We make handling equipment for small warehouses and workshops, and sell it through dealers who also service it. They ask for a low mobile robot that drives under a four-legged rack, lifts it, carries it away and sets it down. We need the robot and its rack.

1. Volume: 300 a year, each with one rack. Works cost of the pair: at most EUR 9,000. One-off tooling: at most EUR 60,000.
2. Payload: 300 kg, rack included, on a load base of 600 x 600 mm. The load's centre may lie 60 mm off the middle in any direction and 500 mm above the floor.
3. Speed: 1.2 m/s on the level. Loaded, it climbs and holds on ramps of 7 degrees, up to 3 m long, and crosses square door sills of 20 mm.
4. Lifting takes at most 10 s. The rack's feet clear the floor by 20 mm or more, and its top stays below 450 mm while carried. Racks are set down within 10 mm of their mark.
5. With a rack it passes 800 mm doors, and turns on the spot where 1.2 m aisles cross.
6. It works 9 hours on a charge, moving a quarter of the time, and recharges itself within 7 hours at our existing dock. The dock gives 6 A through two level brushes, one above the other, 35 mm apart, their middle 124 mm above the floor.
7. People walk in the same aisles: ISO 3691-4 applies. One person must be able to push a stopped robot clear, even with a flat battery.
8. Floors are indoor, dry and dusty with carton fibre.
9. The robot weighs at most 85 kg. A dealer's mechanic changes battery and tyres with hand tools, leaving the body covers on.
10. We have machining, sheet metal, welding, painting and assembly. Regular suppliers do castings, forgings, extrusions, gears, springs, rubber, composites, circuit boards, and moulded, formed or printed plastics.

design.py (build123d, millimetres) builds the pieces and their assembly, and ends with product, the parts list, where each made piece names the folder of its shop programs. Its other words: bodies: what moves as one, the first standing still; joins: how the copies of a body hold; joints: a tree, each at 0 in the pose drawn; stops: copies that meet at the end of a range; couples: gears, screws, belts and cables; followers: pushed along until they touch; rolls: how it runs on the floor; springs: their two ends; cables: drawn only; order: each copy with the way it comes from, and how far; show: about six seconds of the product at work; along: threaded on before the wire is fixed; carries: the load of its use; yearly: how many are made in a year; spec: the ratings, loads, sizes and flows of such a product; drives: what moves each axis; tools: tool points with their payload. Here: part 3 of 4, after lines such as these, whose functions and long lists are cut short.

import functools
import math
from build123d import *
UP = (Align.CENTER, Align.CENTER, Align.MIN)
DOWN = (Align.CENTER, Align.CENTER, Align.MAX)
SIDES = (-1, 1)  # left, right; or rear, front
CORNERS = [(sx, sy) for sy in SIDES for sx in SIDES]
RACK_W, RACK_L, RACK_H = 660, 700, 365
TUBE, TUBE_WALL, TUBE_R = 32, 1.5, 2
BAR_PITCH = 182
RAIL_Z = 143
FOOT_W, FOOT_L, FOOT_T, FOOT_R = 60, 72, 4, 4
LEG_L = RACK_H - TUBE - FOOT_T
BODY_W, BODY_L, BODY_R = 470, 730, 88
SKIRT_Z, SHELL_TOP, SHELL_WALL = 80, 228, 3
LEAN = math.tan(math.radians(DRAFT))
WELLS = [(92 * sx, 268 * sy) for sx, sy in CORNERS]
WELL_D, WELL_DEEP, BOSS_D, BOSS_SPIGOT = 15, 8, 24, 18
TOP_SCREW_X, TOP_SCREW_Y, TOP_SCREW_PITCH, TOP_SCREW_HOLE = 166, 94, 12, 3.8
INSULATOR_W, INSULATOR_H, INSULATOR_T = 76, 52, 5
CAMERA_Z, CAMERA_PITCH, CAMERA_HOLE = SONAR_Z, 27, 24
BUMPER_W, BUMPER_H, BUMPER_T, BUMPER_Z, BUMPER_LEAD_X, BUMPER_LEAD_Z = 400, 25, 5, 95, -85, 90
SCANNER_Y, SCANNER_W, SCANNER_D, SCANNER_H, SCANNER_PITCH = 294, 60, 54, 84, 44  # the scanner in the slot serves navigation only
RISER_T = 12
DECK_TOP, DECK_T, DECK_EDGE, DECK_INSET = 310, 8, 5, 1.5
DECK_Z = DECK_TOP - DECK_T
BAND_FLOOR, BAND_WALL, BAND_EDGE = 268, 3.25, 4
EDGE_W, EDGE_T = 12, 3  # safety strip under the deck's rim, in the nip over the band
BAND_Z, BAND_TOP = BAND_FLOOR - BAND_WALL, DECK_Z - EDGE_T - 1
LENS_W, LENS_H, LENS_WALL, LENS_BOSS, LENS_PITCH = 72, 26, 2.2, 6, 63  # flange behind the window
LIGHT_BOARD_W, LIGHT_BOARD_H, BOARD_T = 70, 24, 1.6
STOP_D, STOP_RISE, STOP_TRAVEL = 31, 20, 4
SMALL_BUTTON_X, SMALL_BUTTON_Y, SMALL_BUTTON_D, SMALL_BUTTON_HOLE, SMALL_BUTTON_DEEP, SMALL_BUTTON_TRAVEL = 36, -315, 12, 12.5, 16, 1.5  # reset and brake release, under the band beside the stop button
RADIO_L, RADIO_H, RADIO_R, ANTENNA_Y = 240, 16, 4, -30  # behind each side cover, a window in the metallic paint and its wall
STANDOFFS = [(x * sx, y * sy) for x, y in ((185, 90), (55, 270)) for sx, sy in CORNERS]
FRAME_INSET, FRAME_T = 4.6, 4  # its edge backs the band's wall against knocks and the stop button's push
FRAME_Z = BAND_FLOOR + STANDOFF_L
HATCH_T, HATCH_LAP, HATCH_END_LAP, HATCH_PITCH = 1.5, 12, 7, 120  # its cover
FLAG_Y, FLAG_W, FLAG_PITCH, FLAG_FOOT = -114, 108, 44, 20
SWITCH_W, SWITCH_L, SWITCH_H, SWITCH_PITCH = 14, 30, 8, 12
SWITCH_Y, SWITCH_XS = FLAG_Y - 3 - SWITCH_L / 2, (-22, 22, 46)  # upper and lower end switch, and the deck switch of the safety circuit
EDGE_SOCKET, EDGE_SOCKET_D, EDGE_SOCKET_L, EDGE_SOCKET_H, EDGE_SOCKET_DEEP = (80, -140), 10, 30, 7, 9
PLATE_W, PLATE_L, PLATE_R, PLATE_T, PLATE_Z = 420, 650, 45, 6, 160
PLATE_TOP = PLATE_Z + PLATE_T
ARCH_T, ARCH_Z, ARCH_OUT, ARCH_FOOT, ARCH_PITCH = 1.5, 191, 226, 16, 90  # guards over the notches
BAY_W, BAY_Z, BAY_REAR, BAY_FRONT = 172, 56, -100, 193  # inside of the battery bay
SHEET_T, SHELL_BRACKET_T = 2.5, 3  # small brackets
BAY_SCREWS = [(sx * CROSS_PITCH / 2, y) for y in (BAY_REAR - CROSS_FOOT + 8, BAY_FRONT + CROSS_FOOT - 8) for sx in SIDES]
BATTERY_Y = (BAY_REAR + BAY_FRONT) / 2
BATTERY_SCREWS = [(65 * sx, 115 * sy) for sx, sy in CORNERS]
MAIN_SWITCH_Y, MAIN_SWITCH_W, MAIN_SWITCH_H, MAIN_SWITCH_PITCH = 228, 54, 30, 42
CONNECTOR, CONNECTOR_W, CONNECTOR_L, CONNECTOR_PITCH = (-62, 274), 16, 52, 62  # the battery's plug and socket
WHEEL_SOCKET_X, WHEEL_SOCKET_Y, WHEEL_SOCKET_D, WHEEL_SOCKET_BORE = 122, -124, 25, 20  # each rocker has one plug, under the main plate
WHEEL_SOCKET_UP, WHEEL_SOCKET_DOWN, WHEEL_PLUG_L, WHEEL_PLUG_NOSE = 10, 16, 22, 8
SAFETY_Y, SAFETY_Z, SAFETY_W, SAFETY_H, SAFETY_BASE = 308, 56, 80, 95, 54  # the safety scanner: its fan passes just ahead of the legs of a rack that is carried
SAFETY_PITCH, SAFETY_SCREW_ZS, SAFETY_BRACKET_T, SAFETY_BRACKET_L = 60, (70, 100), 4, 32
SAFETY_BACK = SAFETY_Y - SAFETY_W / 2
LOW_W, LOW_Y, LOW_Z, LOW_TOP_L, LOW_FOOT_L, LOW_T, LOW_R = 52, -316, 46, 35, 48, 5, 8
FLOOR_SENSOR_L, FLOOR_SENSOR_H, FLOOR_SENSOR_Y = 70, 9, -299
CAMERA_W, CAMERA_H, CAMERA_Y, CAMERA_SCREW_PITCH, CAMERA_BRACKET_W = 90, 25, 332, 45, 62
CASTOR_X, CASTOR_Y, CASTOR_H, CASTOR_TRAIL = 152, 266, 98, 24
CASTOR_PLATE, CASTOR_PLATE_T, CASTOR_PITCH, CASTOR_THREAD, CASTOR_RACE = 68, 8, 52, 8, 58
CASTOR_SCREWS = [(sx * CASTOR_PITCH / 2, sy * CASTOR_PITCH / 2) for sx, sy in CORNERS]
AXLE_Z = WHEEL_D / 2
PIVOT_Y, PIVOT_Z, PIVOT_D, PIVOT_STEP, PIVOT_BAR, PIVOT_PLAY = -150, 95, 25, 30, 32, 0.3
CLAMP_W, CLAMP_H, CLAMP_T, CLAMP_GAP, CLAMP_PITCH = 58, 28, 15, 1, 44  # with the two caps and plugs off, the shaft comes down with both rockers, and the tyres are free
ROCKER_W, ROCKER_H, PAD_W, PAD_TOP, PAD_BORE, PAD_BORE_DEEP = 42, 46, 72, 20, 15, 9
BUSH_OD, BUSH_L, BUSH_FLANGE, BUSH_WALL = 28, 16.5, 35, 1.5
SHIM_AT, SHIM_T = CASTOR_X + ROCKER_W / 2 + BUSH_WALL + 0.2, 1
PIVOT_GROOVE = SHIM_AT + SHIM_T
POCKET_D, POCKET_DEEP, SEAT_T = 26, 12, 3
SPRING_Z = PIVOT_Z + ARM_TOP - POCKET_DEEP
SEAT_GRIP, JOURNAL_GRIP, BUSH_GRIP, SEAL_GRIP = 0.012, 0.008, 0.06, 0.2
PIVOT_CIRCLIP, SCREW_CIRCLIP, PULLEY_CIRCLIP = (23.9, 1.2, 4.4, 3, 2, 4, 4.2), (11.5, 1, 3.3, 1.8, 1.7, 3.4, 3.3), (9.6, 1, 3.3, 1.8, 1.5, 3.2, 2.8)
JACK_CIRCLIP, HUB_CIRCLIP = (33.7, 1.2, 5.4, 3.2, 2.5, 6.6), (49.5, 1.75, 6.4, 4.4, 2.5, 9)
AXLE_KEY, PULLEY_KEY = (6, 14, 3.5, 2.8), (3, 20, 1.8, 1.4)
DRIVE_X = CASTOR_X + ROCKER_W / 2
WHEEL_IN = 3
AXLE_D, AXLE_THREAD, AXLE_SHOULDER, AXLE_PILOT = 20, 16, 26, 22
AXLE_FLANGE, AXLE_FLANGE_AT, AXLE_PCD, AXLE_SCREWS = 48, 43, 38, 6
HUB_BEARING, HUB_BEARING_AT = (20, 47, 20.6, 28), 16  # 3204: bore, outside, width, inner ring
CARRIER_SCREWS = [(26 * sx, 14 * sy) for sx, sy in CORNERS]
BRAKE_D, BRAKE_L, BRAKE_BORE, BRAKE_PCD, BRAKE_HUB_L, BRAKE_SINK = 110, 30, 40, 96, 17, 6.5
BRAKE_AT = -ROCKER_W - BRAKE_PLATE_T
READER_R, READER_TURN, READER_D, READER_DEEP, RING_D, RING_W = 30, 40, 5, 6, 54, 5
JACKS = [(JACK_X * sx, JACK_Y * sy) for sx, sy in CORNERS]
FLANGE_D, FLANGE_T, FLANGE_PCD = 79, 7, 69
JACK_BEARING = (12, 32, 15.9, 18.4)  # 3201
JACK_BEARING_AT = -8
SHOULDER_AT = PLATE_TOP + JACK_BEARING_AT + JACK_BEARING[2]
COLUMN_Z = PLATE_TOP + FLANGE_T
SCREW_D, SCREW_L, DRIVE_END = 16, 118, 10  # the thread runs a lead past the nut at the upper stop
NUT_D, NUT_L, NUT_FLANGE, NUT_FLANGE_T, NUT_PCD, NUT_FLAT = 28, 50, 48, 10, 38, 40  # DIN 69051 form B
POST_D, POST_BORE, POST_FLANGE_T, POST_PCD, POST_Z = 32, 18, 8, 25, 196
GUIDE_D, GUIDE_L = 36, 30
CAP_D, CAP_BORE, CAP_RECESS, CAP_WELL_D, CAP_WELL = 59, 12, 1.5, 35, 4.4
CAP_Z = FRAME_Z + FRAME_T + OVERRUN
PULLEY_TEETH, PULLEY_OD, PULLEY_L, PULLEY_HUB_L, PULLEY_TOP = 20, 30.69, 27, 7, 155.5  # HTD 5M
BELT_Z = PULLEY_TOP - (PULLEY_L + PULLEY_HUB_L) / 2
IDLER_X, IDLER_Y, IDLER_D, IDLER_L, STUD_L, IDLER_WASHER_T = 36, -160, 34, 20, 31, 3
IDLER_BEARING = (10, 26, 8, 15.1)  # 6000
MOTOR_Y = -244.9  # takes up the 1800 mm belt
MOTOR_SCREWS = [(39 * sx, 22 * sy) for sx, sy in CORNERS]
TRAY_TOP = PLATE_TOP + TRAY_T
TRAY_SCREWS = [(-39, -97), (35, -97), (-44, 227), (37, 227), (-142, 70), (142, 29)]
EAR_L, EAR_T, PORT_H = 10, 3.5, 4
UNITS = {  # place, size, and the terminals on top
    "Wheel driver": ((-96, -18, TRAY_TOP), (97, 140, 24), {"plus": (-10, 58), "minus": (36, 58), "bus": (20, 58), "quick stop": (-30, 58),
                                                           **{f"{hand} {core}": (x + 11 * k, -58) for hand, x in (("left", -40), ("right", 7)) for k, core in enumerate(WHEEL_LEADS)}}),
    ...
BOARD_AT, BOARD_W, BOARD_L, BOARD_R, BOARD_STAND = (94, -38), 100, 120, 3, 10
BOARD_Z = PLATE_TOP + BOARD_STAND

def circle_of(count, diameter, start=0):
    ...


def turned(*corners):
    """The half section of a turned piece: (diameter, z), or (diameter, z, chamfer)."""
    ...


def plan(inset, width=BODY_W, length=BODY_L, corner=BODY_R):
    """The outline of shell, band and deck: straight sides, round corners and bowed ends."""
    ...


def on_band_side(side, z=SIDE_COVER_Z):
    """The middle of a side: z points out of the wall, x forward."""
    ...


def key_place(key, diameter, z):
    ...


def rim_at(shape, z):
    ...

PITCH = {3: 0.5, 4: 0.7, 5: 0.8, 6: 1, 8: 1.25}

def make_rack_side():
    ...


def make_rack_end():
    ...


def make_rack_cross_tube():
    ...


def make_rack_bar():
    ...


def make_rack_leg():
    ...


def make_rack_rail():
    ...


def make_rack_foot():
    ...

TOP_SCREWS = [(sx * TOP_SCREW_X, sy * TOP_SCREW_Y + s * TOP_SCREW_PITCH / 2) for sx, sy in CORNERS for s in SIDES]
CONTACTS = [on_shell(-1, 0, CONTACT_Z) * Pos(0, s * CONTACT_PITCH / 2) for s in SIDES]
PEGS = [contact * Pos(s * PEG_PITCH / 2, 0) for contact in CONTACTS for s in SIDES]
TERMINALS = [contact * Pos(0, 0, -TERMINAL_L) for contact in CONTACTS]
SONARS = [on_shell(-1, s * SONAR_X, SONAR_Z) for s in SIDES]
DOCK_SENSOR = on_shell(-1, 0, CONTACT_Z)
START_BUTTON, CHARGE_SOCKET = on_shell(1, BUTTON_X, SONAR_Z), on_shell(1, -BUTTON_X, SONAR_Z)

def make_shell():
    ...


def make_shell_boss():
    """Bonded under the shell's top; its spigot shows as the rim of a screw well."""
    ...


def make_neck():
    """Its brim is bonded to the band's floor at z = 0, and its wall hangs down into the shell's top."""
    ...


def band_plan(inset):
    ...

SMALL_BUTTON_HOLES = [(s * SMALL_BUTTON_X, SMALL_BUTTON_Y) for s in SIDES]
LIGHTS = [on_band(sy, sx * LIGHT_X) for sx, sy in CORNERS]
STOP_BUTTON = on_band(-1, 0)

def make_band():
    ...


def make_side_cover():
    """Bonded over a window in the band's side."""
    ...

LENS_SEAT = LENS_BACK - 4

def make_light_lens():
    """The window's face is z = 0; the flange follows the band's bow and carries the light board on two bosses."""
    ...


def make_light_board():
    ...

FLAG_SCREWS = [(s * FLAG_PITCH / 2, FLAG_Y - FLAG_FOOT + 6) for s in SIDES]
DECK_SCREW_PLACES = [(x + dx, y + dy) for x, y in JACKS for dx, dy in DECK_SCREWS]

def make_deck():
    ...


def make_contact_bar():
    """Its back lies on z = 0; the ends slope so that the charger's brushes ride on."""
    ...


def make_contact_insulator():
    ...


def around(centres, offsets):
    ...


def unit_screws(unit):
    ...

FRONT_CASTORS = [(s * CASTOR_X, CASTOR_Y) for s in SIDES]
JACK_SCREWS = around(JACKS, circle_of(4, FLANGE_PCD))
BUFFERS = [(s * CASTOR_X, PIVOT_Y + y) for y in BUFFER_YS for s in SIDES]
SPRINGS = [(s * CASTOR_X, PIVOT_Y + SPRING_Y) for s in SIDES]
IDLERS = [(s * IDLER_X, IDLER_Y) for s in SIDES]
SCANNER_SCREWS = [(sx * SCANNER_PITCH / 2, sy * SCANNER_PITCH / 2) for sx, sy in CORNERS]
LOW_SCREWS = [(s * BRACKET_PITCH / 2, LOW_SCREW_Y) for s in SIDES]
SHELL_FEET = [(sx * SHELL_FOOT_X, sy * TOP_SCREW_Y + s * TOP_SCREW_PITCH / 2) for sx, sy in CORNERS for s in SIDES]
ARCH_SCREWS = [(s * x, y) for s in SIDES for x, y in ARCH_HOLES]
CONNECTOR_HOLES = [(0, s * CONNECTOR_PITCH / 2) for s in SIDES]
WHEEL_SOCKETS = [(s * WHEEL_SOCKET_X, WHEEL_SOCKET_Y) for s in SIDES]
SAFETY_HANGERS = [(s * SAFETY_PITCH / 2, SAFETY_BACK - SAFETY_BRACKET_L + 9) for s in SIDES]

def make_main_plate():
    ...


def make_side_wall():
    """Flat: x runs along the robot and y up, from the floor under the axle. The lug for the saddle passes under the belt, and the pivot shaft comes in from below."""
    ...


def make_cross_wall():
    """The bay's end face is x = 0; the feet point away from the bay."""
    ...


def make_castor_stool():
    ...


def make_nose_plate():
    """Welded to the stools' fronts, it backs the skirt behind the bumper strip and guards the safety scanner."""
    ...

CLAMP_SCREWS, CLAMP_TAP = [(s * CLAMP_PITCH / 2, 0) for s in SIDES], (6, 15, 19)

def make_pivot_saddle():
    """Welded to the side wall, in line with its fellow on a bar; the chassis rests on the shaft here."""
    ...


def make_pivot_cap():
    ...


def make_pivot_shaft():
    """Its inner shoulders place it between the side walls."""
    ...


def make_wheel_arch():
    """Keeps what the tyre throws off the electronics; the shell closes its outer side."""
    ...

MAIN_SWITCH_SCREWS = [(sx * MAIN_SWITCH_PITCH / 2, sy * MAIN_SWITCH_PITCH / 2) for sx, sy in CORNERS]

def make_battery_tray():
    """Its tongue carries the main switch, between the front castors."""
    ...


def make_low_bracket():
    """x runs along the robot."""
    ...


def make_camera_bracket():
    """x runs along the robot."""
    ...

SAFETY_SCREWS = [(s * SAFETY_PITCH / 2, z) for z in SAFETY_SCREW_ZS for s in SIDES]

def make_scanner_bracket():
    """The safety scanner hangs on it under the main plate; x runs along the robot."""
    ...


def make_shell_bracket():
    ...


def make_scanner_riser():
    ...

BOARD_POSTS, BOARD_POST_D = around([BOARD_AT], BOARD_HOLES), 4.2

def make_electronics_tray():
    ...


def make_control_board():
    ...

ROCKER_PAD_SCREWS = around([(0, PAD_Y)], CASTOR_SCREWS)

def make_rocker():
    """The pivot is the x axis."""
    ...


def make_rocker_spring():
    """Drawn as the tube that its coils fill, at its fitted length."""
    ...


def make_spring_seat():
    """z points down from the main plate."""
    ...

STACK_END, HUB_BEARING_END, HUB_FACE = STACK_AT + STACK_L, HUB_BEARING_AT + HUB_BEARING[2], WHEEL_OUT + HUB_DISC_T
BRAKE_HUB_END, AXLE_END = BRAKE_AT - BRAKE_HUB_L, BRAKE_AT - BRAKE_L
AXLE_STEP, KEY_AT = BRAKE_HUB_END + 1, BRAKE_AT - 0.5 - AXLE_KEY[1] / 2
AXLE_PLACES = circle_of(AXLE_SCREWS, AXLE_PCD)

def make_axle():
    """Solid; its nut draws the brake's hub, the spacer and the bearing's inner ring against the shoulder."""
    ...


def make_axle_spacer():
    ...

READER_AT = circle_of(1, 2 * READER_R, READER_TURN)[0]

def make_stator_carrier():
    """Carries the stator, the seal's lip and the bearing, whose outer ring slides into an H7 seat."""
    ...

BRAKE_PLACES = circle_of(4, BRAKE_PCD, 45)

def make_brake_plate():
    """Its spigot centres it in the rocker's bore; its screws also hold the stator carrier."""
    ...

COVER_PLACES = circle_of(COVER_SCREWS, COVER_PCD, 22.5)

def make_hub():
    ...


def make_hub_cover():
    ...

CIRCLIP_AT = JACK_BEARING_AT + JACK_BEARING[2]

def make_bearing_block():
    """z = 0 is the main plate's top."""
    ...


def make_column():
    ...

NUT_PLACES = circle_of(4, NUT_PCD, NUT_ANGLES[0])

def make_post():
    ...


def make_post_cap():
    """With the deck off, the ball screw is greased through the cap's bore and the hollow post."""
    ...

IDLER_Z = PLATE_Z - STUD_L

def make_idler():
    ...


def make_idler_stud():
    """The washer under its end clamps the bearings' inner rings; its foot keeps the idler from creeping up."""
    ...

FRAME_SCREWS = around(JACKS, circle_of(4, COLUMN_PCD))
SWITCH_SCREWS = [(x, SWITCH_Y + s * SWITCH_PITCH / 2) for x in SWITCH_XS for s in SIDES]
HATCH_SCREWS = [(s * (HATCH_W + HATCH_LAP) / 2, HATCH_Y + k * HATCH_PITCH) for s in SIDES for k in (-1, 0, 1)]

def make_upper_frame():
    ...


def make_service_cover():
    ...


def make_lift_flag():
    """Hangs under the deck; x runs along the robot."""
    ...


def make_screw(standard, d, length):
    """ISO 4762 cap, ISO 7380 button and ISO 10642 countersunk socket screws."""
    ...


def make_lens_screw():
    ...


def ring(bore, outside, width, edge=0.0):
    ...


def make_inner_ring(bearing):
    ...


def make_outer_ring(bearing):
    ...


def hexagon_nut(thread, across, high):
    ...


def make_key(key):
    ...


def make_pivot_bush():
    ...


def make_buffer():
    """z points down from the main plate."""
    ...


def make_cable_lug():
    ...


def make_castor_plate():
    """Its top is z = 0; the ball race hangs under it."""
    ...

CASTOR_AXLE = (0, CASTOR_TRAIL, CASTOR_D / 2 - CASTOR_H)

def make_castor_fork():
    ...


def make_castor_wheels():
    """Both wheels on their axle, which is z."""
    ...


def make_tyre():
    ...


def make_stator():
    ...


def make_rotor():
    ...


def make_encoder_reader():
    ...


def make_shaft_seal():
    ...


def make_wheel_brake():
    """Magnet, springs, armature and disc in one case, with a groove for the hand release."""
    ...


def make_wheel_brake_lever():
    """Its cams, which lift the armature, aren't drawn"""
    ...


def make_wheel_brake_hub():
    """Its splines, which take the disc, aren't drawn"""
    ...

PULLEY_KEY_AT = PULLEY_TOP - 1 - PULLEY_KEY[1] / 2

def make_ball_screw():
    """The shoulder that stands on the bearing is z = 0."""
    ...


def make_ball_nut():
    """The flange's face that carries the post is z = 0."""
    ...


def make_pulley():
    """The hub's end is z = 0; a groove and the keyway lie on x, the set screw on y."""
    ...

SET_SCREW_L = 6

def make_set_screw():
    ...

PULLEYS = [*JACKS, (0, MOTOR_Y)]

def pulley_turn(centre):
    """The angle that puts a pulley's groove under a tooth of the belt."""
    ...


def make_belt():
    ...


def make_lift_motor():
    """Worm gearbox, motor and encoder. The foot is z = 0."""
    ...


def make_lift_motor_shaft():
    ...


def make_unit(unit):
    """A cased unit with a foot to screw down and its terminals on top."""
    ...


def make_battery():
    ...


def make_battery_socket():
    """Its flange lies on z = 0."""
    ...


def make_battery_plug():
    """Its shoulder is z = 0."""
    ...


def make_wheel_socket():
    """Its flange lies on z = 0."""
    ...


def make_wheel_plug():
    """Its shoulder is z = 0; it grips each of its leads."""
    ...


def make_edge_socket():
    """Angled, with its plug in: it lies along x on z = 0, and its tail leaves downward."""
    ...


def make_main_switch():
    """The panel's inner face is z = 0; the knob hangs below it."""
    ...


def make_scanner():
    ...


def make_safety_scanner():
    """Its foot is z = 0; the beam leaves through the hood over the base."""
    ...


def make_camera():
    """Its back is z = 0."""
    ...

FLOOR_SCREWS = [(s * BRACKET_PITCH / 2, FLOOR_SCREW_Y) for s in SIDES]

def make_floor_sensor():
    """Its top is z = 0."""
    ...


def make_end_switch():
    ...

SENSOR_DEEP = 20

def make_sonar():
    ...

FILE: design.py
def make_dock_sensor():
    with BuildPart() as sensor:
        revolve(turned((0, -SENSOR_DEEP), (16, -SENSOR_DEEP, 0.5), (16, 0), (18, 0), (18, 1, 0.4), (14, 1), (13, -3), (7, -3), (5, -1.5), (0, -1)), Axis.Z)
    return sensor.part


SOCKET_DEEP, STOP_DEEP = 16, 30


def make_charge_socket():
    with BuildPart() as socket:
        revolve(turned((0, -SOCKET_DEEP), (16, -SOCKET_DEEP), (16, 0), (19, 0), (19, 2.5, 0.5), (13, 2.5), (13, -7), (11, -7), (11, 0, 0.4), (0, 0)), Axis.Z)
        with GridLocations(5.5, 0, 2, 1):
            Hole(1.1, 9)
    return socket.part


def make_stop_body():
    with BuildPart() as body:
        revolve(turned((0, -STOP_DEEP), (15, -STOP_DEEP), (15, -12), (16, -12), (16, 0), (20, 0), (20, 3, 0.8), (13.2, 3), (13.2, -8), (0, -8)), Axis.Z)
    return body.part


def make_stop_head():
    with BuildPart() as head:
        revolve(turned((0, -4), (13, -4), (13, 3 + STOP_TRAVEL), (STOP_D, 3 + STOP_TRAVEL, 1), (STOP_D, STOP_RISE - 1), (STOP_D - 9, STOP_RISE - 0.4), (0, STOP_RISE)), Axis.Z)
        fillet(rim_at(head, STOP_RISE - 1), 2.5)
        with Locations((0, 0, STOP_RISE)):
            with PolarLocations(STOP_D / 2 + 0.4, 24):
                Cylinder(0.9, STOP_RISE, align=DOWN, mode=Mode.SUBTRACT)  # grip for twisting it free
    return head.part


def make_small_button_body():
    with BuildPart() as body:
        revolve(turned((0, -SMALL_BUTTON_DEEP), (11, -SMALL_BUTTON_DEEP), (11, -9), (SMALL_BUTTON_D, -9), (SMALL_BUTTON_D, 0), (15, 0), (15, 1.5, 0.5), (9.2, 1.5), (9.2, -2.6), (0, -2.6)), Axis.Z)
    return body.part


def make_small_button():
    with BuildPart() as button:
        revolve(turned((0, -1), (9, -1), (9, 1.5 + SMALL_BUTTON_TRAVEL, 0.4), (0, 1.5 + SMALL_BUTTON_TRAVEL)), Axis.Z)
    return button.part

def make_bumper_strip():
    """It follows the shell's front, and is drawn where it sits."""
    levels = [(z, (z - SKIRT_Z) * LEAN) for z in (BUMPER_Z - BUMPER_H / 2, BUMPER_Z + BUMPER_H / 2)]
    with BuildPart() as strip:
        loft([Pos(0, 0, z) * plan(inset - BUMPER_T) for z, inset in levels], ruled=True)
        loft([Pos(0, 0, z) * plan(inset - 0.05) for z, inset in levels], ruled=True, mode=Mode.SUBTRACT)
        Box(BUMPER_W, BODY_L, SHELL_TOP, align=(Align.CENTER, Align.MIN, Align.MIN), mode=Mode.INTERSECT)
    return strip.part


def make_safety_edge():
    with BuildPart() as edge:
        with BuildSketch():
            add(band_plan(DECK_INSET))
            add(band_plan(DECK_INSET + EDGE_W), mode=Mode.SUBTRACT)
        extrude(amount=EDGE_T, dir=(0, 0, 1))
    return edge.part


def make_antenna():
    with BuildPart() as antenna:
        Box(70, 14, 1, align=UP)
        with Locations((0, 0, 1)):
            Box(6, 6, 3, align=UP)
    return antenna.part


# ---- Catalogue parts

def make_shaft_circlip(groove, thickness, lug, back, hole, wide, gap):
    inner = groove / 2  # it sits on the groove's floor
    across = gap / 2 + wide / 2  # from the middle to a plier hole
    with BuildPart() as ring:
        with BuildSketch() as flat:
            with Locations((0, 0.2 * back)):
                Circle(inner + 0.8 * back)  # off centre: the ring thins towards its lugs
            with Locations((-across, -0.6 * inner), (across, -0.6 * inner)):
                Rectangle(wide, inner + lug, align=(Align.CENTER, Align.MAX))
            Circle(inner + lug, mode=Mode.INTERSECT)
            Circle(inner, mode=Mode.SUBTRACT)
            Rectangle(gap, inner + 2 * lug, align=(Align.CENTER, Align.MAX), mode=Mode.SUBTRACT)
            fillet(flat.vertices(), 0.15 * back)
            down = math.sqrt((inner + lug - hole) ** 2 - across**2)
            with Locations((-across, -down), (across, -down)):
                Circle(hole / 2, mode=Mode.SUBTRACT)  # for the pliers
        extrude(amount=thickness)
    return ring.part


def make_bore_circlip(groove, thickness, lug, back, hole, gap):
    outer = groove / 2  # it presses on the groove's floor
    reach, across = outer - lug + hole, gap / 2 + hole  # a plier hole from the middle of the ring, and of the gap
    turn = math.asin(across / reach)
    with BuildPart() as ring:
        with BuildSketch() as flat:
            Circle(outer + back)
            with Locations((0, -0.2 * back)):
                Circle(outer - 0.8 * back, mode=Mode.SUBTRACT)  # off centre: the ring thins towards its lugs
            with Locations(Location((0, 0, 0), (0, 0, math.degrees(turn)))):
                with Locations((-gap / 4, -outer)):
                    Rectangle(2 * hole + gap / 2, 2 * lug)
            mirror(about=Plane.YZ)
            Circle(outer, mode=Mode.INTERSECT)
            Rectangle(gap, 2 * outer, align=(Align.CENTER, Align.MAX), mode=Mode.SUBTRACT)
            fillet(flat.vertices(), 0.2 * back)
            with Locations(*[(side * across, -reach * math.cos(turn)) for side in SIDES]):
                Circle(hole / 2, mode=Mode.SUBTRACT)  # for the pliers
        extrude(amount=thickness)
    return ring.part


HEXAGON_STANDOFF_MALE_M = 4  # both threads, major diameter
HEXAGON_STANDOFF_MALE_PITCH = 0.7  # thread pitch
HEXAGON_STANDOFF_MALE_L = 20  # length of the hexagon, the height that it gives
HEXAGON_STANDOFF_MALE_STUD = 8  # stud length
HEXAGON_STANDOFF_MALE_AF = 7  # width across flats
HEXAGON_STANDOFF_MALE_DEPTH = 8  # female thread depth


def make_hexagon_standoff_male_standoff():
    up, down = (Align.CENTER, Align.CENTER, Align.MIN), (Align.CENTER, Align.CENTER, Align.MAX)
    with BuildPart() as standoff:
        Cylinder(0.59 * HEXAGON_STANDOFF_MALE_AF, HEXAGON_STANDOFF_MALE_L, align=up)
        chamfer(standoff.edges().filter_by(GeomType.CIRCLE), 0.08 * HEXAGON_STANDOFF_MALE_AF)  # turned ends, which cut the hexagon's corners
        with BuildSketch():
            RegularPolygon(HEXAGON_STANDOFF_MALE_AF / 2, 6, major_radius=False, rotation=30)
        extrude(amount=HEXAGON_STANDOFF_MALE_L, mode=Mode.INTERSECT)
        with Locations((0, 0, HEXAGON_STANDOFF_MALE_L)):
            Cylinder(HEXAGON_STANDOFF_MALE_M / 2, HEXAGON_STANDOFF_MALE_DEPTH, align=down, mode=Mode.SUBTRACT)  # female thread, at its major diameter
        Cylinder(HEXAGON_STANDOFF_MALE_M / 2 - 0.65 * HEXAGON_STANDOFF_MALE_PITCH, 1.5 * HEXAGON_STANDOFF_MALE_PITCH, align=down)  # undercut
        with Locations((0, 0, -1.5 * HEXAGON_STANDOFF_MALE_PITCH)):
            Cylinder(HEXAGON_STANDOFF_MALE_M / 2, HEXAGON_STANDOFF_MALE_STUD - 1.5 * HEXAGON_STANDOFF_MALE_PITCH, align=down)  # stud
        chamfer(standoff.edges().group_by(Axis.Z)[0], 0.6 * HEXAGON_STANDOFF_MALE_PITCH)
    return standoff.part


PANEL_PUSH_BUTTON_BARREL = 19  # barrel thread, major diameter
PANEL_PUSH_BUTTON_HEAD = 22  # head diameter
PANEL_PUSH_BUTTON_HEAD_H = 2  # head height
PANEL_PUSH_BUTTON_BUTTON = 14.5  # button diameter
PANEL_PUSH_BUTTON_RAISE = 0.3  # how far the button stands above the head
PANEL_PUSH_BUTTON_TRAVEL = 2.5  # button travel
PANEL_PUSH_BUTTON_THREAD_L = 16  # threaded length behind the panel's front
PANEL_PUSH_BUTTON_DEPTH = 30  # depth behind the panel's front, without the tabs
PANEL_PUSH_BUTTON_TABS = [[0, y] for y in (-3.5, 3.5)]  # tabs' places, x and y
PANEL_PUSH_BUTTON_TAB_L = 7  # tab length
PANEL_PUSH_BUTTON_NUT = 22  # nut across flats
PANEL_PUSH_BUTTON_PANEL = 2  # panel thickness for which the nut is drawn
PANEL_PUSH_BUTTON_RING = []  # diameter of the light ring, on lit sizes


def make_panel_push_button_body():
    with BuildPart() as body:
        with Locations((0, 0, PANEL_PUSH_BUTTON_HEAD_H / 2)):
            Cylinder(PANEL_PUSH_BUTTON_HEAD / 2, PANEL_PUSH_BUTTON_HEAD_H)
        chamfer(body.edges().sort_by(Axis.Z)[-1], 0.8)
        with Locations((0, 0, -PANEL_PUSH_BUTTON_THREAD_L / 2)):
            Cylinder(PANEL_PUSH_BUTTON_BARREL / 2, PANEL_PUSH_BUTTON_THREAD_L)
        with Locations((0, 0, -PANEL_PUSH_BUTTON_DEPTH / 2)):
            Cylinder(PANEL_PUSH_BUTTON_BARREL / 2 - 1, PANEL_PUSH_BUTTON_DEPTH)  # plastic switch block
        with Locations(*[(x, y, -PANEL_PUSH_BUTTON_DEPTH - PANEL_PUSH_BUTTON_TAB_L / 2) for x, y in PANEL_PUSH_BUTTON_TABS]):
            Box(0.5, 2.2 if PANEL_PUSH_BUTTON_BARREL < 14 else 2.8, PANEL_PUSH_BUTTON_TAB_L)
        with Locations(*[Location((x, y, -PANEL_PUSH_BUTTON_DEPTH - PANEL_PUSH_BUTTON_TAB_L + 2), (0, 90, 0)) for x, y in PANEL_PUSH_BUTTON_TABS]):
            Cylinder(0.6, 1, mode=Mode.SUBTRACT)
        for ring in PANEL_PUSH_BUTTON_RING:  # light ring round the button
            with Locations((0, 0, PANEL_PUSH_BUTTON_HEAD_H)):
                Cylinder(ring / 2, 0.5, mode=Mode.SUBTRACT)
        with Locations((0, 0, PANEL_PUSH_BUTTON_HEAD_H - 2.6 - PANEL_PUSH_BUTTON_TRAVEL)):
            Cylinder(PANEL_PUSH_BUTTON_BUTTON / 2 + 0.1, 9, align=(Align.CENTER, Align.CENTER, Align.MIN), mode=Mode.SUBTRACT)
    return body.part


def make_panel_push_button_button():
    with BuildPart() as button:
        with Locations((0, 0, PANEL_PUSH_BUTTON_HEAD_H - 2.5)):
            Cylinder(PANEL_PUSH_BUTTON_BUTTON / 2, 2.5 + PANEL_PUSH_BUTTON_RAISE, align=(Align.CENTER, Align.CENTER, Align.MIN))
        fillet(button.edges().sort_by(Axis.Z)[-1], 0.25)
    return button.part


def make_panel_push_button_nut():
    with BuildPart() as nut:
        with BuildSketch(Plane.XY.offset(-PANEL_PUSH_BUTTON_PANEL)):
            RegularPolygon(PANEL_PUSH_BUTTON_NUT / 2, 6, major_radius=False)
            Circle(PANEL_PUSH_BUTTON_BARREL / 2 + 0.04, mode=Mode.SUBTRACT)
        extrude(amount=-3)
    return nut.part


# ---- Places

FLIP = Rot(180, 0, 0)
ALONG = Rot(0, 0, 90)  # turns a piece's x to run along the robot
ROCKERS = [Pos(s * CASTOR_X, PIVOT_Y, PIVOT_Z) for s in SIDES]
SADDLES = [Pos(s * (BAY_W / 2 + PLATE_T + CLAMP_T / 2), PIVOT_Y, PIVOT_Z) * ALONG for s in SIDES]
WHEEL_SOCKET_PLACES = [Location((x, y, PLATE_TOP), (0, 0, 180 * (x < 0))) for x, y in WHEEL_SOCKETS]
DRIVES = [Location(Plane((s * DRIVE_X, 0, AXLE_Z), x_dir=(0, -1, 0), z_dir=(s, 0, 0))) for s in SIDES]
CASTORS = [Location((sx * CASTOR_X, sy * CASTOR_Y, CASTOR_H), (0, 0, 90 - 90 * sy)) for sx, sy in CORNERS]
SPINDLES = [Location((x, y, 0), (0, 0, pulley_turn((x, y)))) for x, y in PULLEYS]
PULLEY_PLACES = [spindle * Pos(0, 0, PULLEY_TOP) * FLIP for spindle in SPINDLES]
INSULATOR = DOCK_SENSOR * Pos(0, 0, -SHELL_WALL - INSULATOR_T)
CONTACT_BACK = Pos(0, 0, -SHELL_WALL - INSULATOR_T) * FLIP
LUGS = [terminal * FLIP for terminal in TERMINALS]
LIGHT_BOARDS = [light * Pos(0, 0, LENS_SEAT - BOARD_T) for light in LIGHTS]
CAMERA = Location(Plane((0, CAMERA_Y, CAMERA_Z), x_dir=(-1, 0, 0), z_dir=(0, 1, 0)))
SIDE_COVERS = [on_band_side(s) for s in SIDES]
ANTENNAS = [cover * Pos(ANTENNA_Y, 0) * FLIP for cover in SIDE_COVERS]
SMALL_BUTTONS = [Pos(x, y, BAND_Z) * FLIP for x, y in SMALL_BUTTON_HOLES]
RACK_X, RACK_Y, RACK_TOP = (RACK_W - TUBE) / 2, (RACK_L - TUBE) / 2, RACK_H - TUBE / 2
RACK_GAP = RACK_H - TUBE - DECK_TOP

# Thread lock is a nylon patch in the thread, which does the ABS and the polycarbonate no harm
SCREWS = {
    "Jack screw": ("ISO4762", 5, 20), "Nut screw with thread lock": ("ISO4762", 5, 16), "Motor screw": ("ISO4762", 5, 16), "Battery screw with thread lock": ("ISO7380", 5, 8),
    "Rear castor screw with thread lock": ("ISO4762", CASTOR_THREAD, 16), "Front castor screw with thread lock": ("ISO4762", CASTOR_THREAD, 16), "Seat screw": ("ISO4762", 6, 12), "Idler screw with thread lock": ("ISO4762", 6, 40), "Well screw": ("ISO4762", 6, 60),
    "Unit screw": ("ISO7380", 4, 8), "Tray screw": ("ISO7380", 4, 10), "Bracket screw with thread lock": ("ISO7380", 4, 8), "Band screw": ("ISO7380", 4, 8), "Switch screw": ("ISO7380", 4, 12), "Low bracket screw": ("ISO4762", 4, 10), "Scanner screw": ("ISO4762", 4, 25),
    "Board screw": ("ISO4762", 3, 6), "Camera screw": ("ISO4762", 3, 6), "Flag screw": ("ISO4762", 3, 6), "Lug screw": ("ISO4762", 3, 6), "Sensor screw": ("ISO4762", 3, 10), "End switch screw": ("ISO4762", 3, 12), "Contact screw": ("ISO4762", 3, 10), "Shell screw": ("ISO7380", 3, 6),
    "Arch screw": ("ISO7380", 4, 6), "Cover screw": ("ISO7380", 4, 6), "Connector screw": ("ISO4762", 4, 8), "Brake screw with thread lock": ("ISO4762", 4, 30),
    "Pivot screw with thread lock": ("ISO4762", 6, 40), "Safety scanner screw with thread lock": ("ISO4762", 5, 10),
    "Carrier screw with thread lock": ("ISO10642", 6, 60), "Wheel screw with thread lock": ("ISO10642", 5, 12),
    "Hub screw with thread lock": ("ISO10642", 3, 10), "Frame screw": ("ISO10642", 4, 12), "Cap screw": ("ISO4762", 4, 12), "Deck screw": ("ISO10642", 6, 16),
}


def at(places, z, turn=Location()):
    return [Pos(x, y, z) * turn for x, y in places]


def copies(piece, places):
    return [place * piece for place in places]


def screws(name, places):
    return copies(make_screw(*SCREWS[name]), places)


UNIT_SCREWS = [place for unit in UNITS for place in at(unit_screws(unit), UNITS[unit][0][2] + EAR_T)]

if __name__ == "__main__":
    assembly = Compound(children=[
        Pos(0, 0, PLATE_Z) * make_main_plate(),  # Main plate-1
        *copies(make_side_wall(), [Location(Plane.YZ.offset(x)) for x in (-BAY_W / 2 - PLATE_T, BAY_W / 2)]),  # Side wall
        *copies(make_cross_wall(), [Location((0, y, BAY_Z), (0, 0, turn)) for y, turn in ((BAY_REAR, -90), (BAY_FRONT, 90))]),  # Cross wall
        *copies(make_castor_stool(), at(FRONT_CASTORS, CASTOR_H)),  # Castor stool
        Pos(0, 0, CASTOR_H) * make_nose_plate(),  # Nose plate-1
        *copies(make_pivot_saddle(), SADDLES),  # Pivot saddle
        Location((0, PIVOT_Y, PIVOT_Z), (0, 90, 0)) * make_pivot_shaft(),  # Pivot shaft-1
        *copies(make_pivot_cap(), [saddle * FLIP for saddle in SADDLES]),  # Pivot cap
        *screws("Pivot screw with thread lock", [saddle * place for saddle in SADDLES for place in at(CLAMP_SCREWS, -CLAMP_H, FLIP)]),  # Pivot screw with thread lock
        *copies(make_wheel_socket(), WHEEL_SOCKET_PLACES),  # Wheel socket
        *copies(hexagon_nut(WHEEL_SOCKET_D, 30, 4), at(WHEEL_SOCKETS, PLATE_Z - 4)),  # Wheel socket nut
        *copies(make_wheel_plug(), [socket * Pos(0, 0, -WHEEL_SOCKET_DOWN) for socket in WHEEL_SOCKET_PLACES]),  # Wheel plug
        *copies(make_wheel_arch(), [Rot(0, 0, 90 - 90 * s) for s in SIDES]),  # Wheel arch
        *screws("Arch screw", at(ARCH_SCREWS, PLATE_TOP + ARCH_T)),  # Arch screw
        *copies(make_castor_plate(), CASTORS),  # Castor plate
        *copies(make_castor_fork(), CASTORS),  # Castor fork
        *copies(make_castor_wheels(), [castor * Location(CASTOR_AXLE, (0, 90, 0)) for castor in CASTORS]),  # Castor wheels
        *screws("Rear castor screw with thread lock", [rocker * Pos(x, y, PAD_TOP - PAD_BORE_DEEP) for rocker in ROCKERS for x, y in ROCKER_PAD_SCREWS]),  # Rear castor screw with thread lock
        *screws("Front castor screw with thread lock", at(around(FRONT_CASTORS, CASTOR_SCREWS), CASTOR_H + PLATE_T)),  # Front castor screw with thread lock
        *copies(make_rocker(), ROCKERS),  # Rocker
        *copies(make_pivot_bush(), [rocker * Location((s * ROCKER_W / 2, 0, 0), (0, 90 * s, 0)) for rocker in ROCKERS for s in SIDES]),  # Pivot bush
        *copies(ring(PIVOT_D, BUSH_FLANGE, SHIM_T), [Location((s * SHIM_AT, PIVOT_Y, PIVOT_Z), (0, 90 * s, 0)) for s in SIDES]),  # Pivot shim
        *copies(make_shaft_circlip(*PIVOT_CIRCLIP), [Location((s * PIVOT_GROOVE, PIVOT_Y, PIVOT_Z), (0, 90 * s, 0)) for s in SIDES]),  # Pivot circlip
        *copies(make_rocker_spring(), at(SPRINGS, SPRING_Z)),  # Rocker spring
        *copies(make_spring_seat(), at(SPRINGS, PLATE_Z, FLIP)),  # Spring seat
        *screws("Seat screw", at(SPRINGS, PLATE_Z - 2 * SEAT_T, FLIP)),  # Seat screw
        *copies(make_buffer(), at(BUFFERS, PLATE_Z, FLIP)),  # Rubber buffer
        *copies(make_axle(), DRIVES),  # Axle
        *copies(make_key(AXLE_KEY), [drive * key_place(AXLE_KEY, AXLE_D, KEY_AT) for drive in DRIVES]),  # Axle key
        *copies(ring(17, 30, 3), [drive * Pos(0, 0, BRAKE_HUB_END - 3) for drive in DRIVES]),  # Axle washer
        *copies(hexagon_nut(AXLE_THREAD, 24, 8), [drive * Pos(0, 0, BRAKE_HUB_END - 11) for drive in DRIVES]),  # Axle nut with thread lock
        *copies(make_axle_spacer(), DRIVES),  # Axle spacer
        *copies(make_stator_carrier(), DRIVES),  # Stator carrier
        *copies(make_brake_plate(), DRIVES),  # Brake plate
        *screws("Carrier screw with thread lock", [drive * place for drive in DRIVES for place in at(CARRIER_SCREWS, BRAKE_AT, FLIP)]),  # Carrier screw with thread lock
        *copies(make_wheel_brake(), DRIVES),  # Wheel brake
        *copies(make_wheel_brake_hub(), DRIVES),  # Wheel brake hub
        *copies(make_wheel_brake_lever(), DRIVES),  # Wheel brake lever
        *screws("Brake screw with thread lock", [drive * place for drive in DRIVES for place in at(BRAKE_PLACES, AXLE_END + BRAKE_SINK, FLIP)]),  # Brake screw with thread lock
        *copies(make_stator(), DRIVES),  # Wheel motor stator
        *copies(make_rotor(), DRIVES),  # Wheel motor rotor
        *copies(make_encoder_reader(), [drive * Pos(*READER_AT, STACK_END - READER_DEEP) for drive in DRIVES]),  # Wheel encoder reader
        *copies(ring(AXLE_FLANGE + 0.1, RING_D, RING_W), [drive * Pos(0, 0, AXLE_FLANGE_AT) for drive in DRIVES]),  # Wheel encoder ring
        *copies(make_inner_ring(HUB_BEARING), [drive * Pos(0, 0, HUB_BEARING_AT) for drive in DRIVES]),  # Hub bearing inner ring
        *copies(make_outer_ring(HUB_BEARING), [drive * Pos(0, 0, HUB_BEARING_AT) for drive in DRIVES]),  # Hub bearing outer ring
        *copies(make_bore_circlip(*HUB_CIRCLIP), [drive * Pos(0, 0, HUB_BEARING_END) for drive in DRIVES]),  # Hub circlip
        *copies(make_shaft_seal(), [drive * Pos(0, 0, WHEEL_IN) for drive in DRIVES]),  # Hub seal
        *copies(make_hub(), DRIVES),  # Hub
        *screws("Wheel screw with thread lock", [drive * place for drive in DRIVES for place in at(AXLE_PLACES, HUB_FACE)]),  # Wheel screw with thread lock
        *copies(make_hub_cover(), DRIVES),  # Hub cover
        *screws("Hub screw with thread lock", [drive * place for drive in DRIVES for place in at(COVER_PLACES, WHEEL_IN, FLIP)]),  # Hub screw with thread lock
        *copies(make_tyre(), DRIVES),  # Tyre
        *copies(make_bearing_block(), at(JACKS, PLATE_TOP)),  # Bearing block
        *copies(make_inner_ring(JACK_BEARING), at(JACKS, PLATE_TOP + JACK_BEARING_AT)),  # Jack bearing inner ring
        *copies(make_outer_ring(JACK_BEARING), at(JACKS, PLATE_TOP + JACK_BEARING_AT)),  # Jack bearing outer ring
        *copies(make_bore_circlip(*JACK_CIRCLIP), at(JACKS, PLATE_TOP + CIRCLIP_AT)),  # Jack circlip
        *copies(make_ball_screw(), [spindle * Pos(0, 0, SHOULDER_AT) for spindle in SPINDLES[:4]]),  # Ball screw
        *copies(make_shaft_circlip(*SCREW_CIRCLIP), at(JACKS, PLATE_TOP + JACK_BEARING_AT, FLIP)),  # Spindle circlip
        *copies(make_ball_nut(), at(JACKS, POST_Z)),  # Ball nut
        *copies(make_post(), at(JACKS, POST_Z)),  # Post
        *screws("Nut screw with thread lock", at(around(JACKS, NUT_PLACES), POST_Z - NUT_FLANGE_T, FLIP)),  # Nut screw with thread lock
        *copies(make_column(), at(JACKS, COLUMN_Z)),  # Column
        *copies(ring(POST_D, GUIDE_D + BUSH_GRIP, GUIDE_L, 0.4), at(JACKS, FRAME_Z - GUIDE_L)),  # Guide bush
        *screws("Jack screw", at(JACK_SCREWS, COLUMN_Z + FLANGE_T)),  # Jack screw
        Pos(0, MOTOR_Y, PLATE_TOP) * make_lift_motor(),  # Lift motor-1
        SPINDLES[4] * Pos(0, 0, PLATE_TOP) * make_lift_motor_shaft(),  # Lift motor shaft-1
        *screws("Motor screw", at(around([(0, MOTOR_Y)], MOTOR_SCREWS), PLATE_Z, FLIP)),  # Motor screw
        *copies(make_pulley(), PULLEY_PLACES),  # Pulley
        *copies(make_key(PULLEY_KEY), [spindle * key_place(PULLEY_KEY, DRIVE_END, PULLEY_KEY_AT) for spindle in SPINDLES]),  # Pulley key
        *copies(make_shaft_circlip(*PULLEY_CIRCLIP), [pulley * Pos(0, 0, PULLEY_L) for pulley in PULLEY_PLACES]),  # Pulley circlip
        *copies(make_set_screw(), [pulley * Location((0, DRIVE_END / 2 + SET_SCREW_L, PULLEY_HUB_L / 2), (-90, 0, 0)) for pulley in PULLEY_PLACES]),  # Pulley set screw with thread lock
        *copies(make_idler_stud(), at(IDLERS, IDLER_Z)),  # Idler stud
        *copies(make_idler(), at(IDLERS, IDLER_Z)),  # Idler
        *copies(make_inner_ring(IDLER_BEARING), [Pos(x, y, IDLER_Z + z) for x, y in IDLERS for z in (0, IDLER_BEARING[2])]),  # Idler bearing inner ring
        *copies(make_outer_ring(IDLER_BEARING), [Pos(x, y, IDLER_Z + z) for x, y in IDLERS for z in (0, IDLER_BEARING[2])]),  # Idler bearing outer ring
        *copies(ring(6.4, 17, IDLER_WASHER_T), at(IDLERS, IDLER_Z - IDLER_WASHER_T)),  # Idler washer
        *screws("Idler screw with thread lock", at(IDLERS, IDLER_Z - IDLER_WASHER_T, FLIP)),  # Idler screw with thread lock
        Pos(0, 0, BELT_Z) * make_belt(),  # Lift belt-1
        Pos(0, 0, BAY_Z - SHEET_T) * make_battery_tray(),  # Battery tray-1
        Pos(0, BATTERY_Y, BAY_Z) * make_battery(),  # Battery-1
        *screws("Battery screw with thread lock", at(around([(0, BATTERY_Y)], BATTERY_SCREWS) + BAY_SCREWS, BAY_Z - SHEET_T, FLIP)),  # Battery screw with thread lock
        Pos(0, MAIN_SWITCH_Y, BAY_Z) * make_main_switch(),  # Main switch-1
        *screws("Switch screw", at(around([(0, MAIN_SWITCH_Y)], MAIN_SWITCH_SCREWS), BAY_Z - SHEET_T, FLIP)),  # Switch screw
        Pos(*CONNECTOR, PLATE_TOP) * make_battery_socket(),  # Battery socket-1
        Pos(*CONNECTOR, PLATE_Z) * make_battery_plug(),  # Battery plug-1
        *screws("Connector screw", at(around([CONNECTOR], CONNECTOR_HOLES), PLATE_TOP + EAR_T)),  # Connector screw
        ALONG * make_low_bracket(),  # Low bracket-1
        Pos(0, FLOOR_SENSOR_Y, LOW_Z) * make_floor_sensor(),  # Floor sensor-1
        *screws("Sensor screw", at(FLOOR_SCREWS, LOW_Z - FLOOR_SENSOR_H + 3, FLIP)),  # Sensor screw
        *copies(make_shell_bracket(), [Location((0, sy * TOP_SCREW_Y, PLATE_TOP), (0, 0, 90 - 90 * sx)) for sx, sy in CORNERS]),  # Shell bracket
        *screws("Low bracket screw", at(LOW_SCREWS, PLATE_Z - LOW_T, FLIP)),  # Low bracket screw
        *screws("Bracket screw with thread lock", at(SHELL_FEET, PLATE_TOP + SHELL_BRACKET_T)),  # Bracket screw with thread lock
        Pos(0, SCANNER_Y, PLATE_TOP) * make_scanner_riser(),  # Scanner riser-1
        Pos(0, SCANNER_Y, PLATE_TOP + RISER_T) * make_scanner(),  # Laser scanner-1
        ALONG * make_camera_bracket(),  # Camera bracket-1
        CAMERA * make_camera(),  # Depth camera-1
        *screws("Camera screw", [CAMERA * Pos(s * CAMERA_SCREW_PITCH / 2, 0, -SHEET_T) * FLIP for s in SIDES]),  # Camera screw
        *screws("Scanner screw", [Pos(x, SCANNER_Y + y, PLATE_Z - SHEET_T * (y > 0)) * FLIP for x, y in SCANNER_SCREWS]),  # Scanner screw
        ALONG * make_scanner_bracket(),  # Scanner bracket-1
        Pos(0, SAFETY_Y, SAFETY_Z) * make_safety_scanner(),  # Safety scanner-1
        *screws("Safety scanner screw with thread lock", [Location((x, SAFETY_BACK - SAFETY_BRACKET_T, z), (90, 0, 0)) for x, z in SAFETY_SCREWS] + at(SAFETY_HANGERS, PLATE_Z - SAFETY_BRACKET_T, FLIP)),  # Safety scanner screw with thread lock
        Pos(0, 0, PLATE_TOP) * make_electronics_tray(),  # Electronics tray-1
        Pos(UNITS["Wheel driver"][0]) * make_unit("Wheel driver"),  # Wheel driver-1
        *copies(make_unit("First contactor"), [Pos(UNITS[unit][0]) for unit in ("First contactor", "Second contactor")]),  # Contactor
        Pos(UNITS["Fuse block"][0]) * make_unit("Fuse block"),  # Fuse block-1
        Pos(UNITS["Converter"][0]) * make_unit("Converter"),  # Converter-1
        Pos(UNITS["Safety relay"][0]) * make_unit("Safety relay"),  # Safety relay-1
        Pos(UNITS["Speed monitor"][0]) * make_unit("Speed monitor"),  # Speed monitor-1
        Pos(UNITS["Computer"][0]) * make_unit("Computer"),  # Computer-1
        Pos(UNITS["Router"][0]) * make_unit("Router"),  # Router-1
        Pos(UNITS["Charge relay"][0]) * make_unit("Charge relay"),  # Charge relay-1
        *screws("Unit screw", UNIT_SCREWS),  # Unit screw
        *screws("Tray screw", at(TRAY_SCREWS, TRAY_TOP)),  # Tray screw
        *copies(ring(3, BOARD_POST_D, BOARD_STAND), at(BOARD_POSTS, PLATE_TOP)),  # Board standoff
        Pos(*BOARD_AT, BOARD_Z) * make_control_board(),  # Control board-1
        *screws("Board screw", at(BOARD_POSTS, BOARD_Z + BOARD_T)),  # Board screw
        Location() * make_shell(),  # Shell-1
        *copies(make_shell_boss(), at(WELLS, PLATE_TOP)),  # Shell boss
        *screws("Well screw", at(WELLS, SHELL_TOP - WELL_DEEP)),  # Well screw
        *screws("Shell screw", at(TOP_SCREWS, SHELL_TOP)),  # Shell screw

        *copies(make_contact_bar(), CONTACTS),  # Contact bar
        INSULATOR * make_contact_insulator(),  # Contact insulator-1
        *copies(make_cable_lug(), LUGS),  # Cable lug
        *screws("Contact screw", [peg * CONTACT_BACK for peg in PEGS]),  # Contact screw
        *screws("Lug screw", [lug * Pos(0, 0, 0.8) for lug in LUGS]),  # Lug screw
        *copies(make_sonar(), SONARS),  # Sonar
        DOCK_SENSOR * make_dock_sensor(),  # Dock sensor-1
        *copies(hexagon_nut(16, 19, 3), [sonar * Pos(0, 0, -SHELL_WALL - 3.05) for sonar in SONARS]),  # Sonar nut
        INSULATOR * Pos(0, 0, -3) * hexagon_nut(16, 19, 3),  # Dock sensor nut-1
        START_BUTTON * make_panel_push_button_body(),  # Start button body-1
        START_BUTTON * make_panel_push_button_button(),  # Start button-1
        START_BUTTON * Pos(0, 0, PANEL_PUSH_BUTTON_PANEL - SHELL_WALL - 0.05) * make_panel_push_button_nut(),  # Start button nut-1
        CHARGE_SOCKET * make_charge_socket(),  # Charge socket-1
        CHARGE_SOCKET * Pos(0, 0, -SHELL_WALL - 3.05) * hexagon_nut(16, 19, 3),  # Charge socket nut-1
        Location() * make_bumper_strip(),  # Bumper strip-1
        Pos(0, 0, BAND_FLOOR) * make_neck(),  # Neck-1
        Location() * make_band(),  # Band-1
        *copies(make_light_lens(), LIGHTS),  # Light lens
        *copies(make_light_board(), LIGHT_BOARDS),  # Light board
        *copies(make_lens_screw(), [board * Pos(s * LENS_PITCH / 2, 0) * FLIP for board in LIGHT_BOARDS for s in SIDES]),  # Lens screw
        STOP_BUTTON * make_stop_body(),  # Emergency stop body-1
        STOP_BUTTON * make_stop_head(),  # Emergency stop head-1
        STOP_BUTTON * Pos(0, 0, -BAND_WALL - 4) * ring(16, 20, 4, 0.3),  # Emergency stop nut-1
        *copies(make_small_button_body(), SMALL_BUTTONS),  # Small button body
        SMALL_BUTTONS[0] * make_small_button(),  # Reset button-1
        SMALL_BUTTONS[1] * make_small_button(),  # Release button-1
        *copies(hexagon_nut(SMALL_BUTTON_D, 15, 2.5), at(SMALL_BUTTON_HOLES, BAND_FLOOR)),  # Small button nut
        *copies(make_side_cover(), SIDE_COVERS),  # Side cover
        *copies(make_antenna(), ANTENNAS),  # Antenna
        Pos(0, 0, FRAME_Z) * make_upper_frame(),  # Upper frame-1
        Pos(*EDGE_SOCKET, FRAME_Z + FRAME_T) * make_edge_socket(),  # Edge socket-1
        Pos(*EDGE_SOCKET, FRAME_Z - 2.5) * hexagon_nut(EDGE_SOCKET_D, 13, 2.5),  # Edge socket nut-1
        Pos(0, 0, FRAME_Z + FRAME_T) * make_service_cover(),  # Service cover-1
        *screws("Cover screw", at(HATCH_SCREWS, FRAME_Z + FRAME_T + HATCH_T)),  # Cover screw
        *copies(make_hexagon_standoff_male_standoff(), at(STANDOFFS, FRAME_Z, FLIP)),  # Band standoff
        *screws("Band screw", at(STANDOFFS, BAND_Z, FLIP)),  # Band screw
        *copies(make_end_switch(), [Pos(x, SWITCH_Y, FRAME_Z) for x in SWITCH_XS[:2]]),  # End switch
        Pos(SWITCH_XS[2], SWITCH_Y, FRAME_Z) * make_end_switch(),  # Deck switch-1
        *screws("End switch screw", at(SWITCH_SCREWS, FRAME_Z - SWITCH_H, FLIP)),  # End switch screw
        *screws("Frame screw", at(FRAME_SCREWS, FRAME_Z + FRAME_T)),  # Frame screw
        *copies(make_post_cap(), at(JACKS, CAP_Z)),  # Post cap
        *screws("Cap screw", at(around(JACKS, circle_of(4, POST_PCD)), DECK_Z - CAP_WELL)),  # Cap screw
        Pos(0, 0, DECK_Z) * make_deck(),  # Deck-1
        Pos(0, 0, DECK_Z - EDGE_T) * make_safety_edge(),  # Safety edge-1
        *screws("Deck screw", at(DECK_SCREW_PLACES, DECK_TOP)),  # Deck screw
        Pos(0, FLAG_Y, DECK_Z) * ALONG * make_lift_flag(),  # Lift flag-1
        *screws("Flag screw", at(FLAG_SCREWS, DECK_Z - SHEET_T, FLIP)),  # Flag screw
        *copies(make_rack_side(), [Location((s * RACK_X, 0, RACK_TOP), (0, 0, 90 * s)) for s in SIDES]),  # Rack side
        *copies(make_rack_end(), [Location((0, s * RACK_Y, RACK_TOP), (0, 0, 90 + 90 * s)) for s in SIDES]),  # Rack end
        Pos(0, 0, RACK_TOP) * make_rack_cross_tube(),  # Rack cross tube-1
        *copies(make_rack_bar(), [Location((k * BAR_PITCH, s * RACK_Y / 2, RACK_TOP), (0, 0, 90 * s)) for s in SIDES for k in (-1, 0, 1)]),  # Rack bar
        *copies(make_rack_leg(), [Location(Plane((sx * RACK_X, sy * RACK_Y, FOOT_T + LEG_L / 2), x_dir=(0, 0, 1), z_dir=(0, sy, 0))) for sx, sy in CORNERS]),  # Rack leg
        *copies(make_rack_rail(), [Pos(s * RACK_X, 0, RAIL_Z) * ALONG for s in SIDES]),  # Rack rail
        *copies(make_rack_foot(), [Pos(sx * RACK_X, sy * RACK_Y, 0) for sx, sy in CORNERS]),  # Rack foot
    ])


# ---- The product

def names(piece, *numbers):
    return [f"{piece}-{n}" for n in numbers]


def each(piece, count, which=0):
    """The which-th set of count copies."""
    return names(piece, *range(which * count + 1, (which + 1) * count + 1))


def made(name, material, finish, **more):
    return {name: {"folder": name.lower().replace(" ", "_"), "material": material, "finish": finish, **more}}


def bought(name, what, material, finish, grams, **more):
    return {name: {"bought": what, "material": material, "finish": finish, "grams": grams, **more}}


def thread(d, pitch, start, end, male=False):
    return {"male": male, "d": d, "pitch": pitch, "from": list(start), "to": list(end)}


def holes_tapped(d, places, z0, z1):
    return [thread(d, PITCH[d], (x, y, z0), (x, y, z1)) for x, y in places]


STEEL, STRONG_STEEL, ALUMINIUM, SHEET_ALUMINIUM = "mild steel S235", "structural steel S355", "aluminium 6061-T6", "aluminium 5052-H32"
SILVER, BLACK, RACK_GREY, CHASSIS_GREY = "#d3d7dc paint", "#101114 paint", "#272b33 paint", "#2b2d30 paint"
CASTOR = "heavy-duty twin-wheel swivel castor 80 x 60, polyurethane on steel, hardened double ball race 58, plate 68 x 68 x 8 tapped M8, 250 kg"
WHEEL_MOTOR = "frameless outer-rotor torque motor 132 x 26, 24 V, 200 W, 12 N m at 11 A, 30 N m peak at 30 A, Hall sensors"
WHEEL_ENCODER = "magnetic ring encoder 54, 4096 counts, 5 V"
WHEEL_BRAKE = "slim spring-applied brake 25 N m, 110 x 30, bore 20 with keyway, 24 V with economiser, 40 W to open and 4 W to hold, latching hand release with switch"
HUB_BEARING_NAME = "double-row angular contact ball bearing 3204-2RS, 20 x 47 x 20.6"
BATTERY_CONNECTOR = "keyed and latching touch-proof panel connector, 2 poles of 75 A and 4 signal pins"
WHEEL_CONNECTOR = "keyed push-pull panel connector M25 x 1.5 with nut, sealed, 3 poles of 30 A and 12 pins of 3 A"
EDGE_CONNECTOR = "keyed angled panel socket M10 x 0.75 with plug and nut, 4 pins, 7 high"
BALL_SCREW = f"ball screw and nut 16 x 5, thread {SCREW_L} long, 13.5 kN, end machined with keyway and two grooves"
LIFT_MOTOR = "worm gear motor 24 V 5 A 120 W, 50:1, 72 rpm, 4 N m, self-locking, 10 mm shaft with keyway and groove, with encoder and suppression filter"
JACK_BEARING_NAME = "double-row angular contact ball bearing 3201-2RS, 12 x 32 x 15.9"
STOP = "emergency stop switch for a 16 mm hole, low ribbed head 31 mm, turn to release, 2 NC"
START = "panel push button 19 mm, momentary, flush, 1 pole, 5 A"
SMALL_BUTTON = "panel push button 12 mm with nut, momentary, 1 pole, 2 A, short potted body with leads"
SONAR, DOCKING = "ultrasonic range sensor M16 x 1 with nut, 5 V", "infrared docking sensor M16 x 1 with nut, 5 V"
SOCKET = "panel socket 16 mm, 2 shrouded female contacts, 10 A, for the hand charger"

pieces = {
    **{k: v for name in ("Rack side", "Rack end", "Rack cross tube", "Rack bar", "Rack leg", "Rack rail", "Rack foot") for k, v in made(name, STEEL, RACK_GREY).items()},
    **{k: v for name in ("Main plate", "Side wall", "Pivot shaft", "Nose plate") for k, v in made(name, STRONG_STEEL, CHASSIS_GREY).items()},
    **{k: v for name in ("Cross wall", "Castor stool", "Pivot saddle") for k, v in made(name, STEEL, CHASSIS_GREY).items()},
    **{k: v for name, steel in (("Battery tray", STEEL), ("Low bracket", STRONG_STEEL)) for k, v in made(name, steel, BLACK).items()},
    **{k: v for name in ("Camera bracket", "Scanner bracket", "Shell bracket", "Lift flag", "Pivot cap") for k, v in made(name, STEEL, "zinc steel").items()},
    **{k: v for name in ("Spring seat", "Idler stud", "Post cap", "Axle spacer") for k, v in made(name, "free-cutting steel 11SMnPb30", "zinc steel").items()},
    **{k: v for name in ("Rocker", "Hub", "Hub cover") for k, v in made(name, ALUMINIUM, BLACK).items()},
    **{k: v for name in ("Bearing block", "Column", "Idler", "Shell boss", "Brake plate", "Scanner riser") for k, v in made(name, ALUMINIUM, "aluminium").items()},
    **{k: v for name in ("Electronics tray", "Upper frame", "Service cover", "Wheel arch") for k, v in made(name, SHEET_ALUMINIUM, "aluminium").items()},
    **made("Shell", "ABS", SILVER), **made("Band", "ABS", SILVER), **made("Deck", ALUMINIUM, BLACK), **made("Neck", "ABS", "black plastic"), **made("Side cover", "ABS", "black plastic"),
    **made("Light lens", "PC", "#8cf5f7 plastic"), **made("Light board", "FR4", "white"), **made("Control board", "FR4", "green"),
    **made("Contact bar", "brass C360", "nickel"), **made("Contact insulator", "acetal (POM)", "black plastic"),
    **made("Axle", "steel C45", "blackened steel"), **made("Stator carrier", ALUMINIUM, "dark grey anodised aluminium"), **made("Post", "stainless steel 303", "stainless steel"),
    **made("Rocker spring", "spring steel", "blackened steel"),
    **{name: {"bought": f"{standard} M{d}x{length}"} for name, (standard, d, length) in SCREWS.items()},
    "Lens screw": {"bought": "TAPPING 2.2x6.5"}, "Pulley set screw with thread lock": {"bought": f"ISO4026 M4x{SET_SCREW_L}"}, "Board standoff": {"bought": "STANDOFF M3x10"},
    "Axle nut with thread lock": {"bought": "ISO4035 M16x1.5"}, "Axle washer": {"bought": "ISO7089 M16"},
    **bought("Idler washer", "heavy washer DIN 7349, 6.4 x 17 x 3", "steel", "zinc steel", 4.6),
    **{f"Idler bearing {part} ring": {"bought": "BEARING 6000"} for part in ("inner", "outer")},
    **bought("Hub bearing inner ring", HUB_BEARING_NAME, "bearing steel", "bright steel", 50), **bought("Hub bearing outer ring", HUB_BEARING_NAME, "bearing steel", "bright steel", 110),
    **bought("Hub circlip", "bore circlip DIN 472 47 x 1.75, groove 49.5 x 1.85", "spring steel", "blackened spring steel", 6.1),
    **bought("Jack bearing inner ring", JACK_BEARING_NAME, "bearing steel", "bright steel", 18), **bought("Jack bearing outer ring", JACK_BEARING_NAME, "bearing steel", "bright steel", 40),
    **bought("Jack circlip", "bore circlip DIN 472 32 x 1.2, groove 33.7 x 1.3", "spring steel", "blackened spring steel", 2.3),
    **bought("Pivot circlip", "circlip DIN 471 for a 25 mm shaft, 1.2 thick", "spring steel", "blackened spring steel", 1.8),
    **bought("Spindle circlip", "circlip DIN 471 for a 12 mm shaft, 1 thick", "spring steel", "blackened spring steel", 0.5),
    **bought("Pivot shim", "shim ring DIN 988, 25 x 35 x 1", "steel", "bright steel", 3.7),
    **bought("Pulley circlip", "circlip DIN 471 for a 10 mm shaft, 1 thick", "spring steel", "blackened spring steel", 0.4),
    **bought("Pivot bush", "flanged composite bush 25 x 28 x 16.5, flange 35", "mild steel strip with sintered bronze and PTFE lining", "tin-plated steel", 19),
    **bought("Guide bush", "wrapped composite bush 32 x 36 x 30", "mild steel strip with sintered bronze and PTFE lining", "tin-plated steel", 48),
    **bought("Axle key", "parallel key DIN6885 A 6 x 6 x 14, steel C45", "steel C45", "bright steel", 3.6),
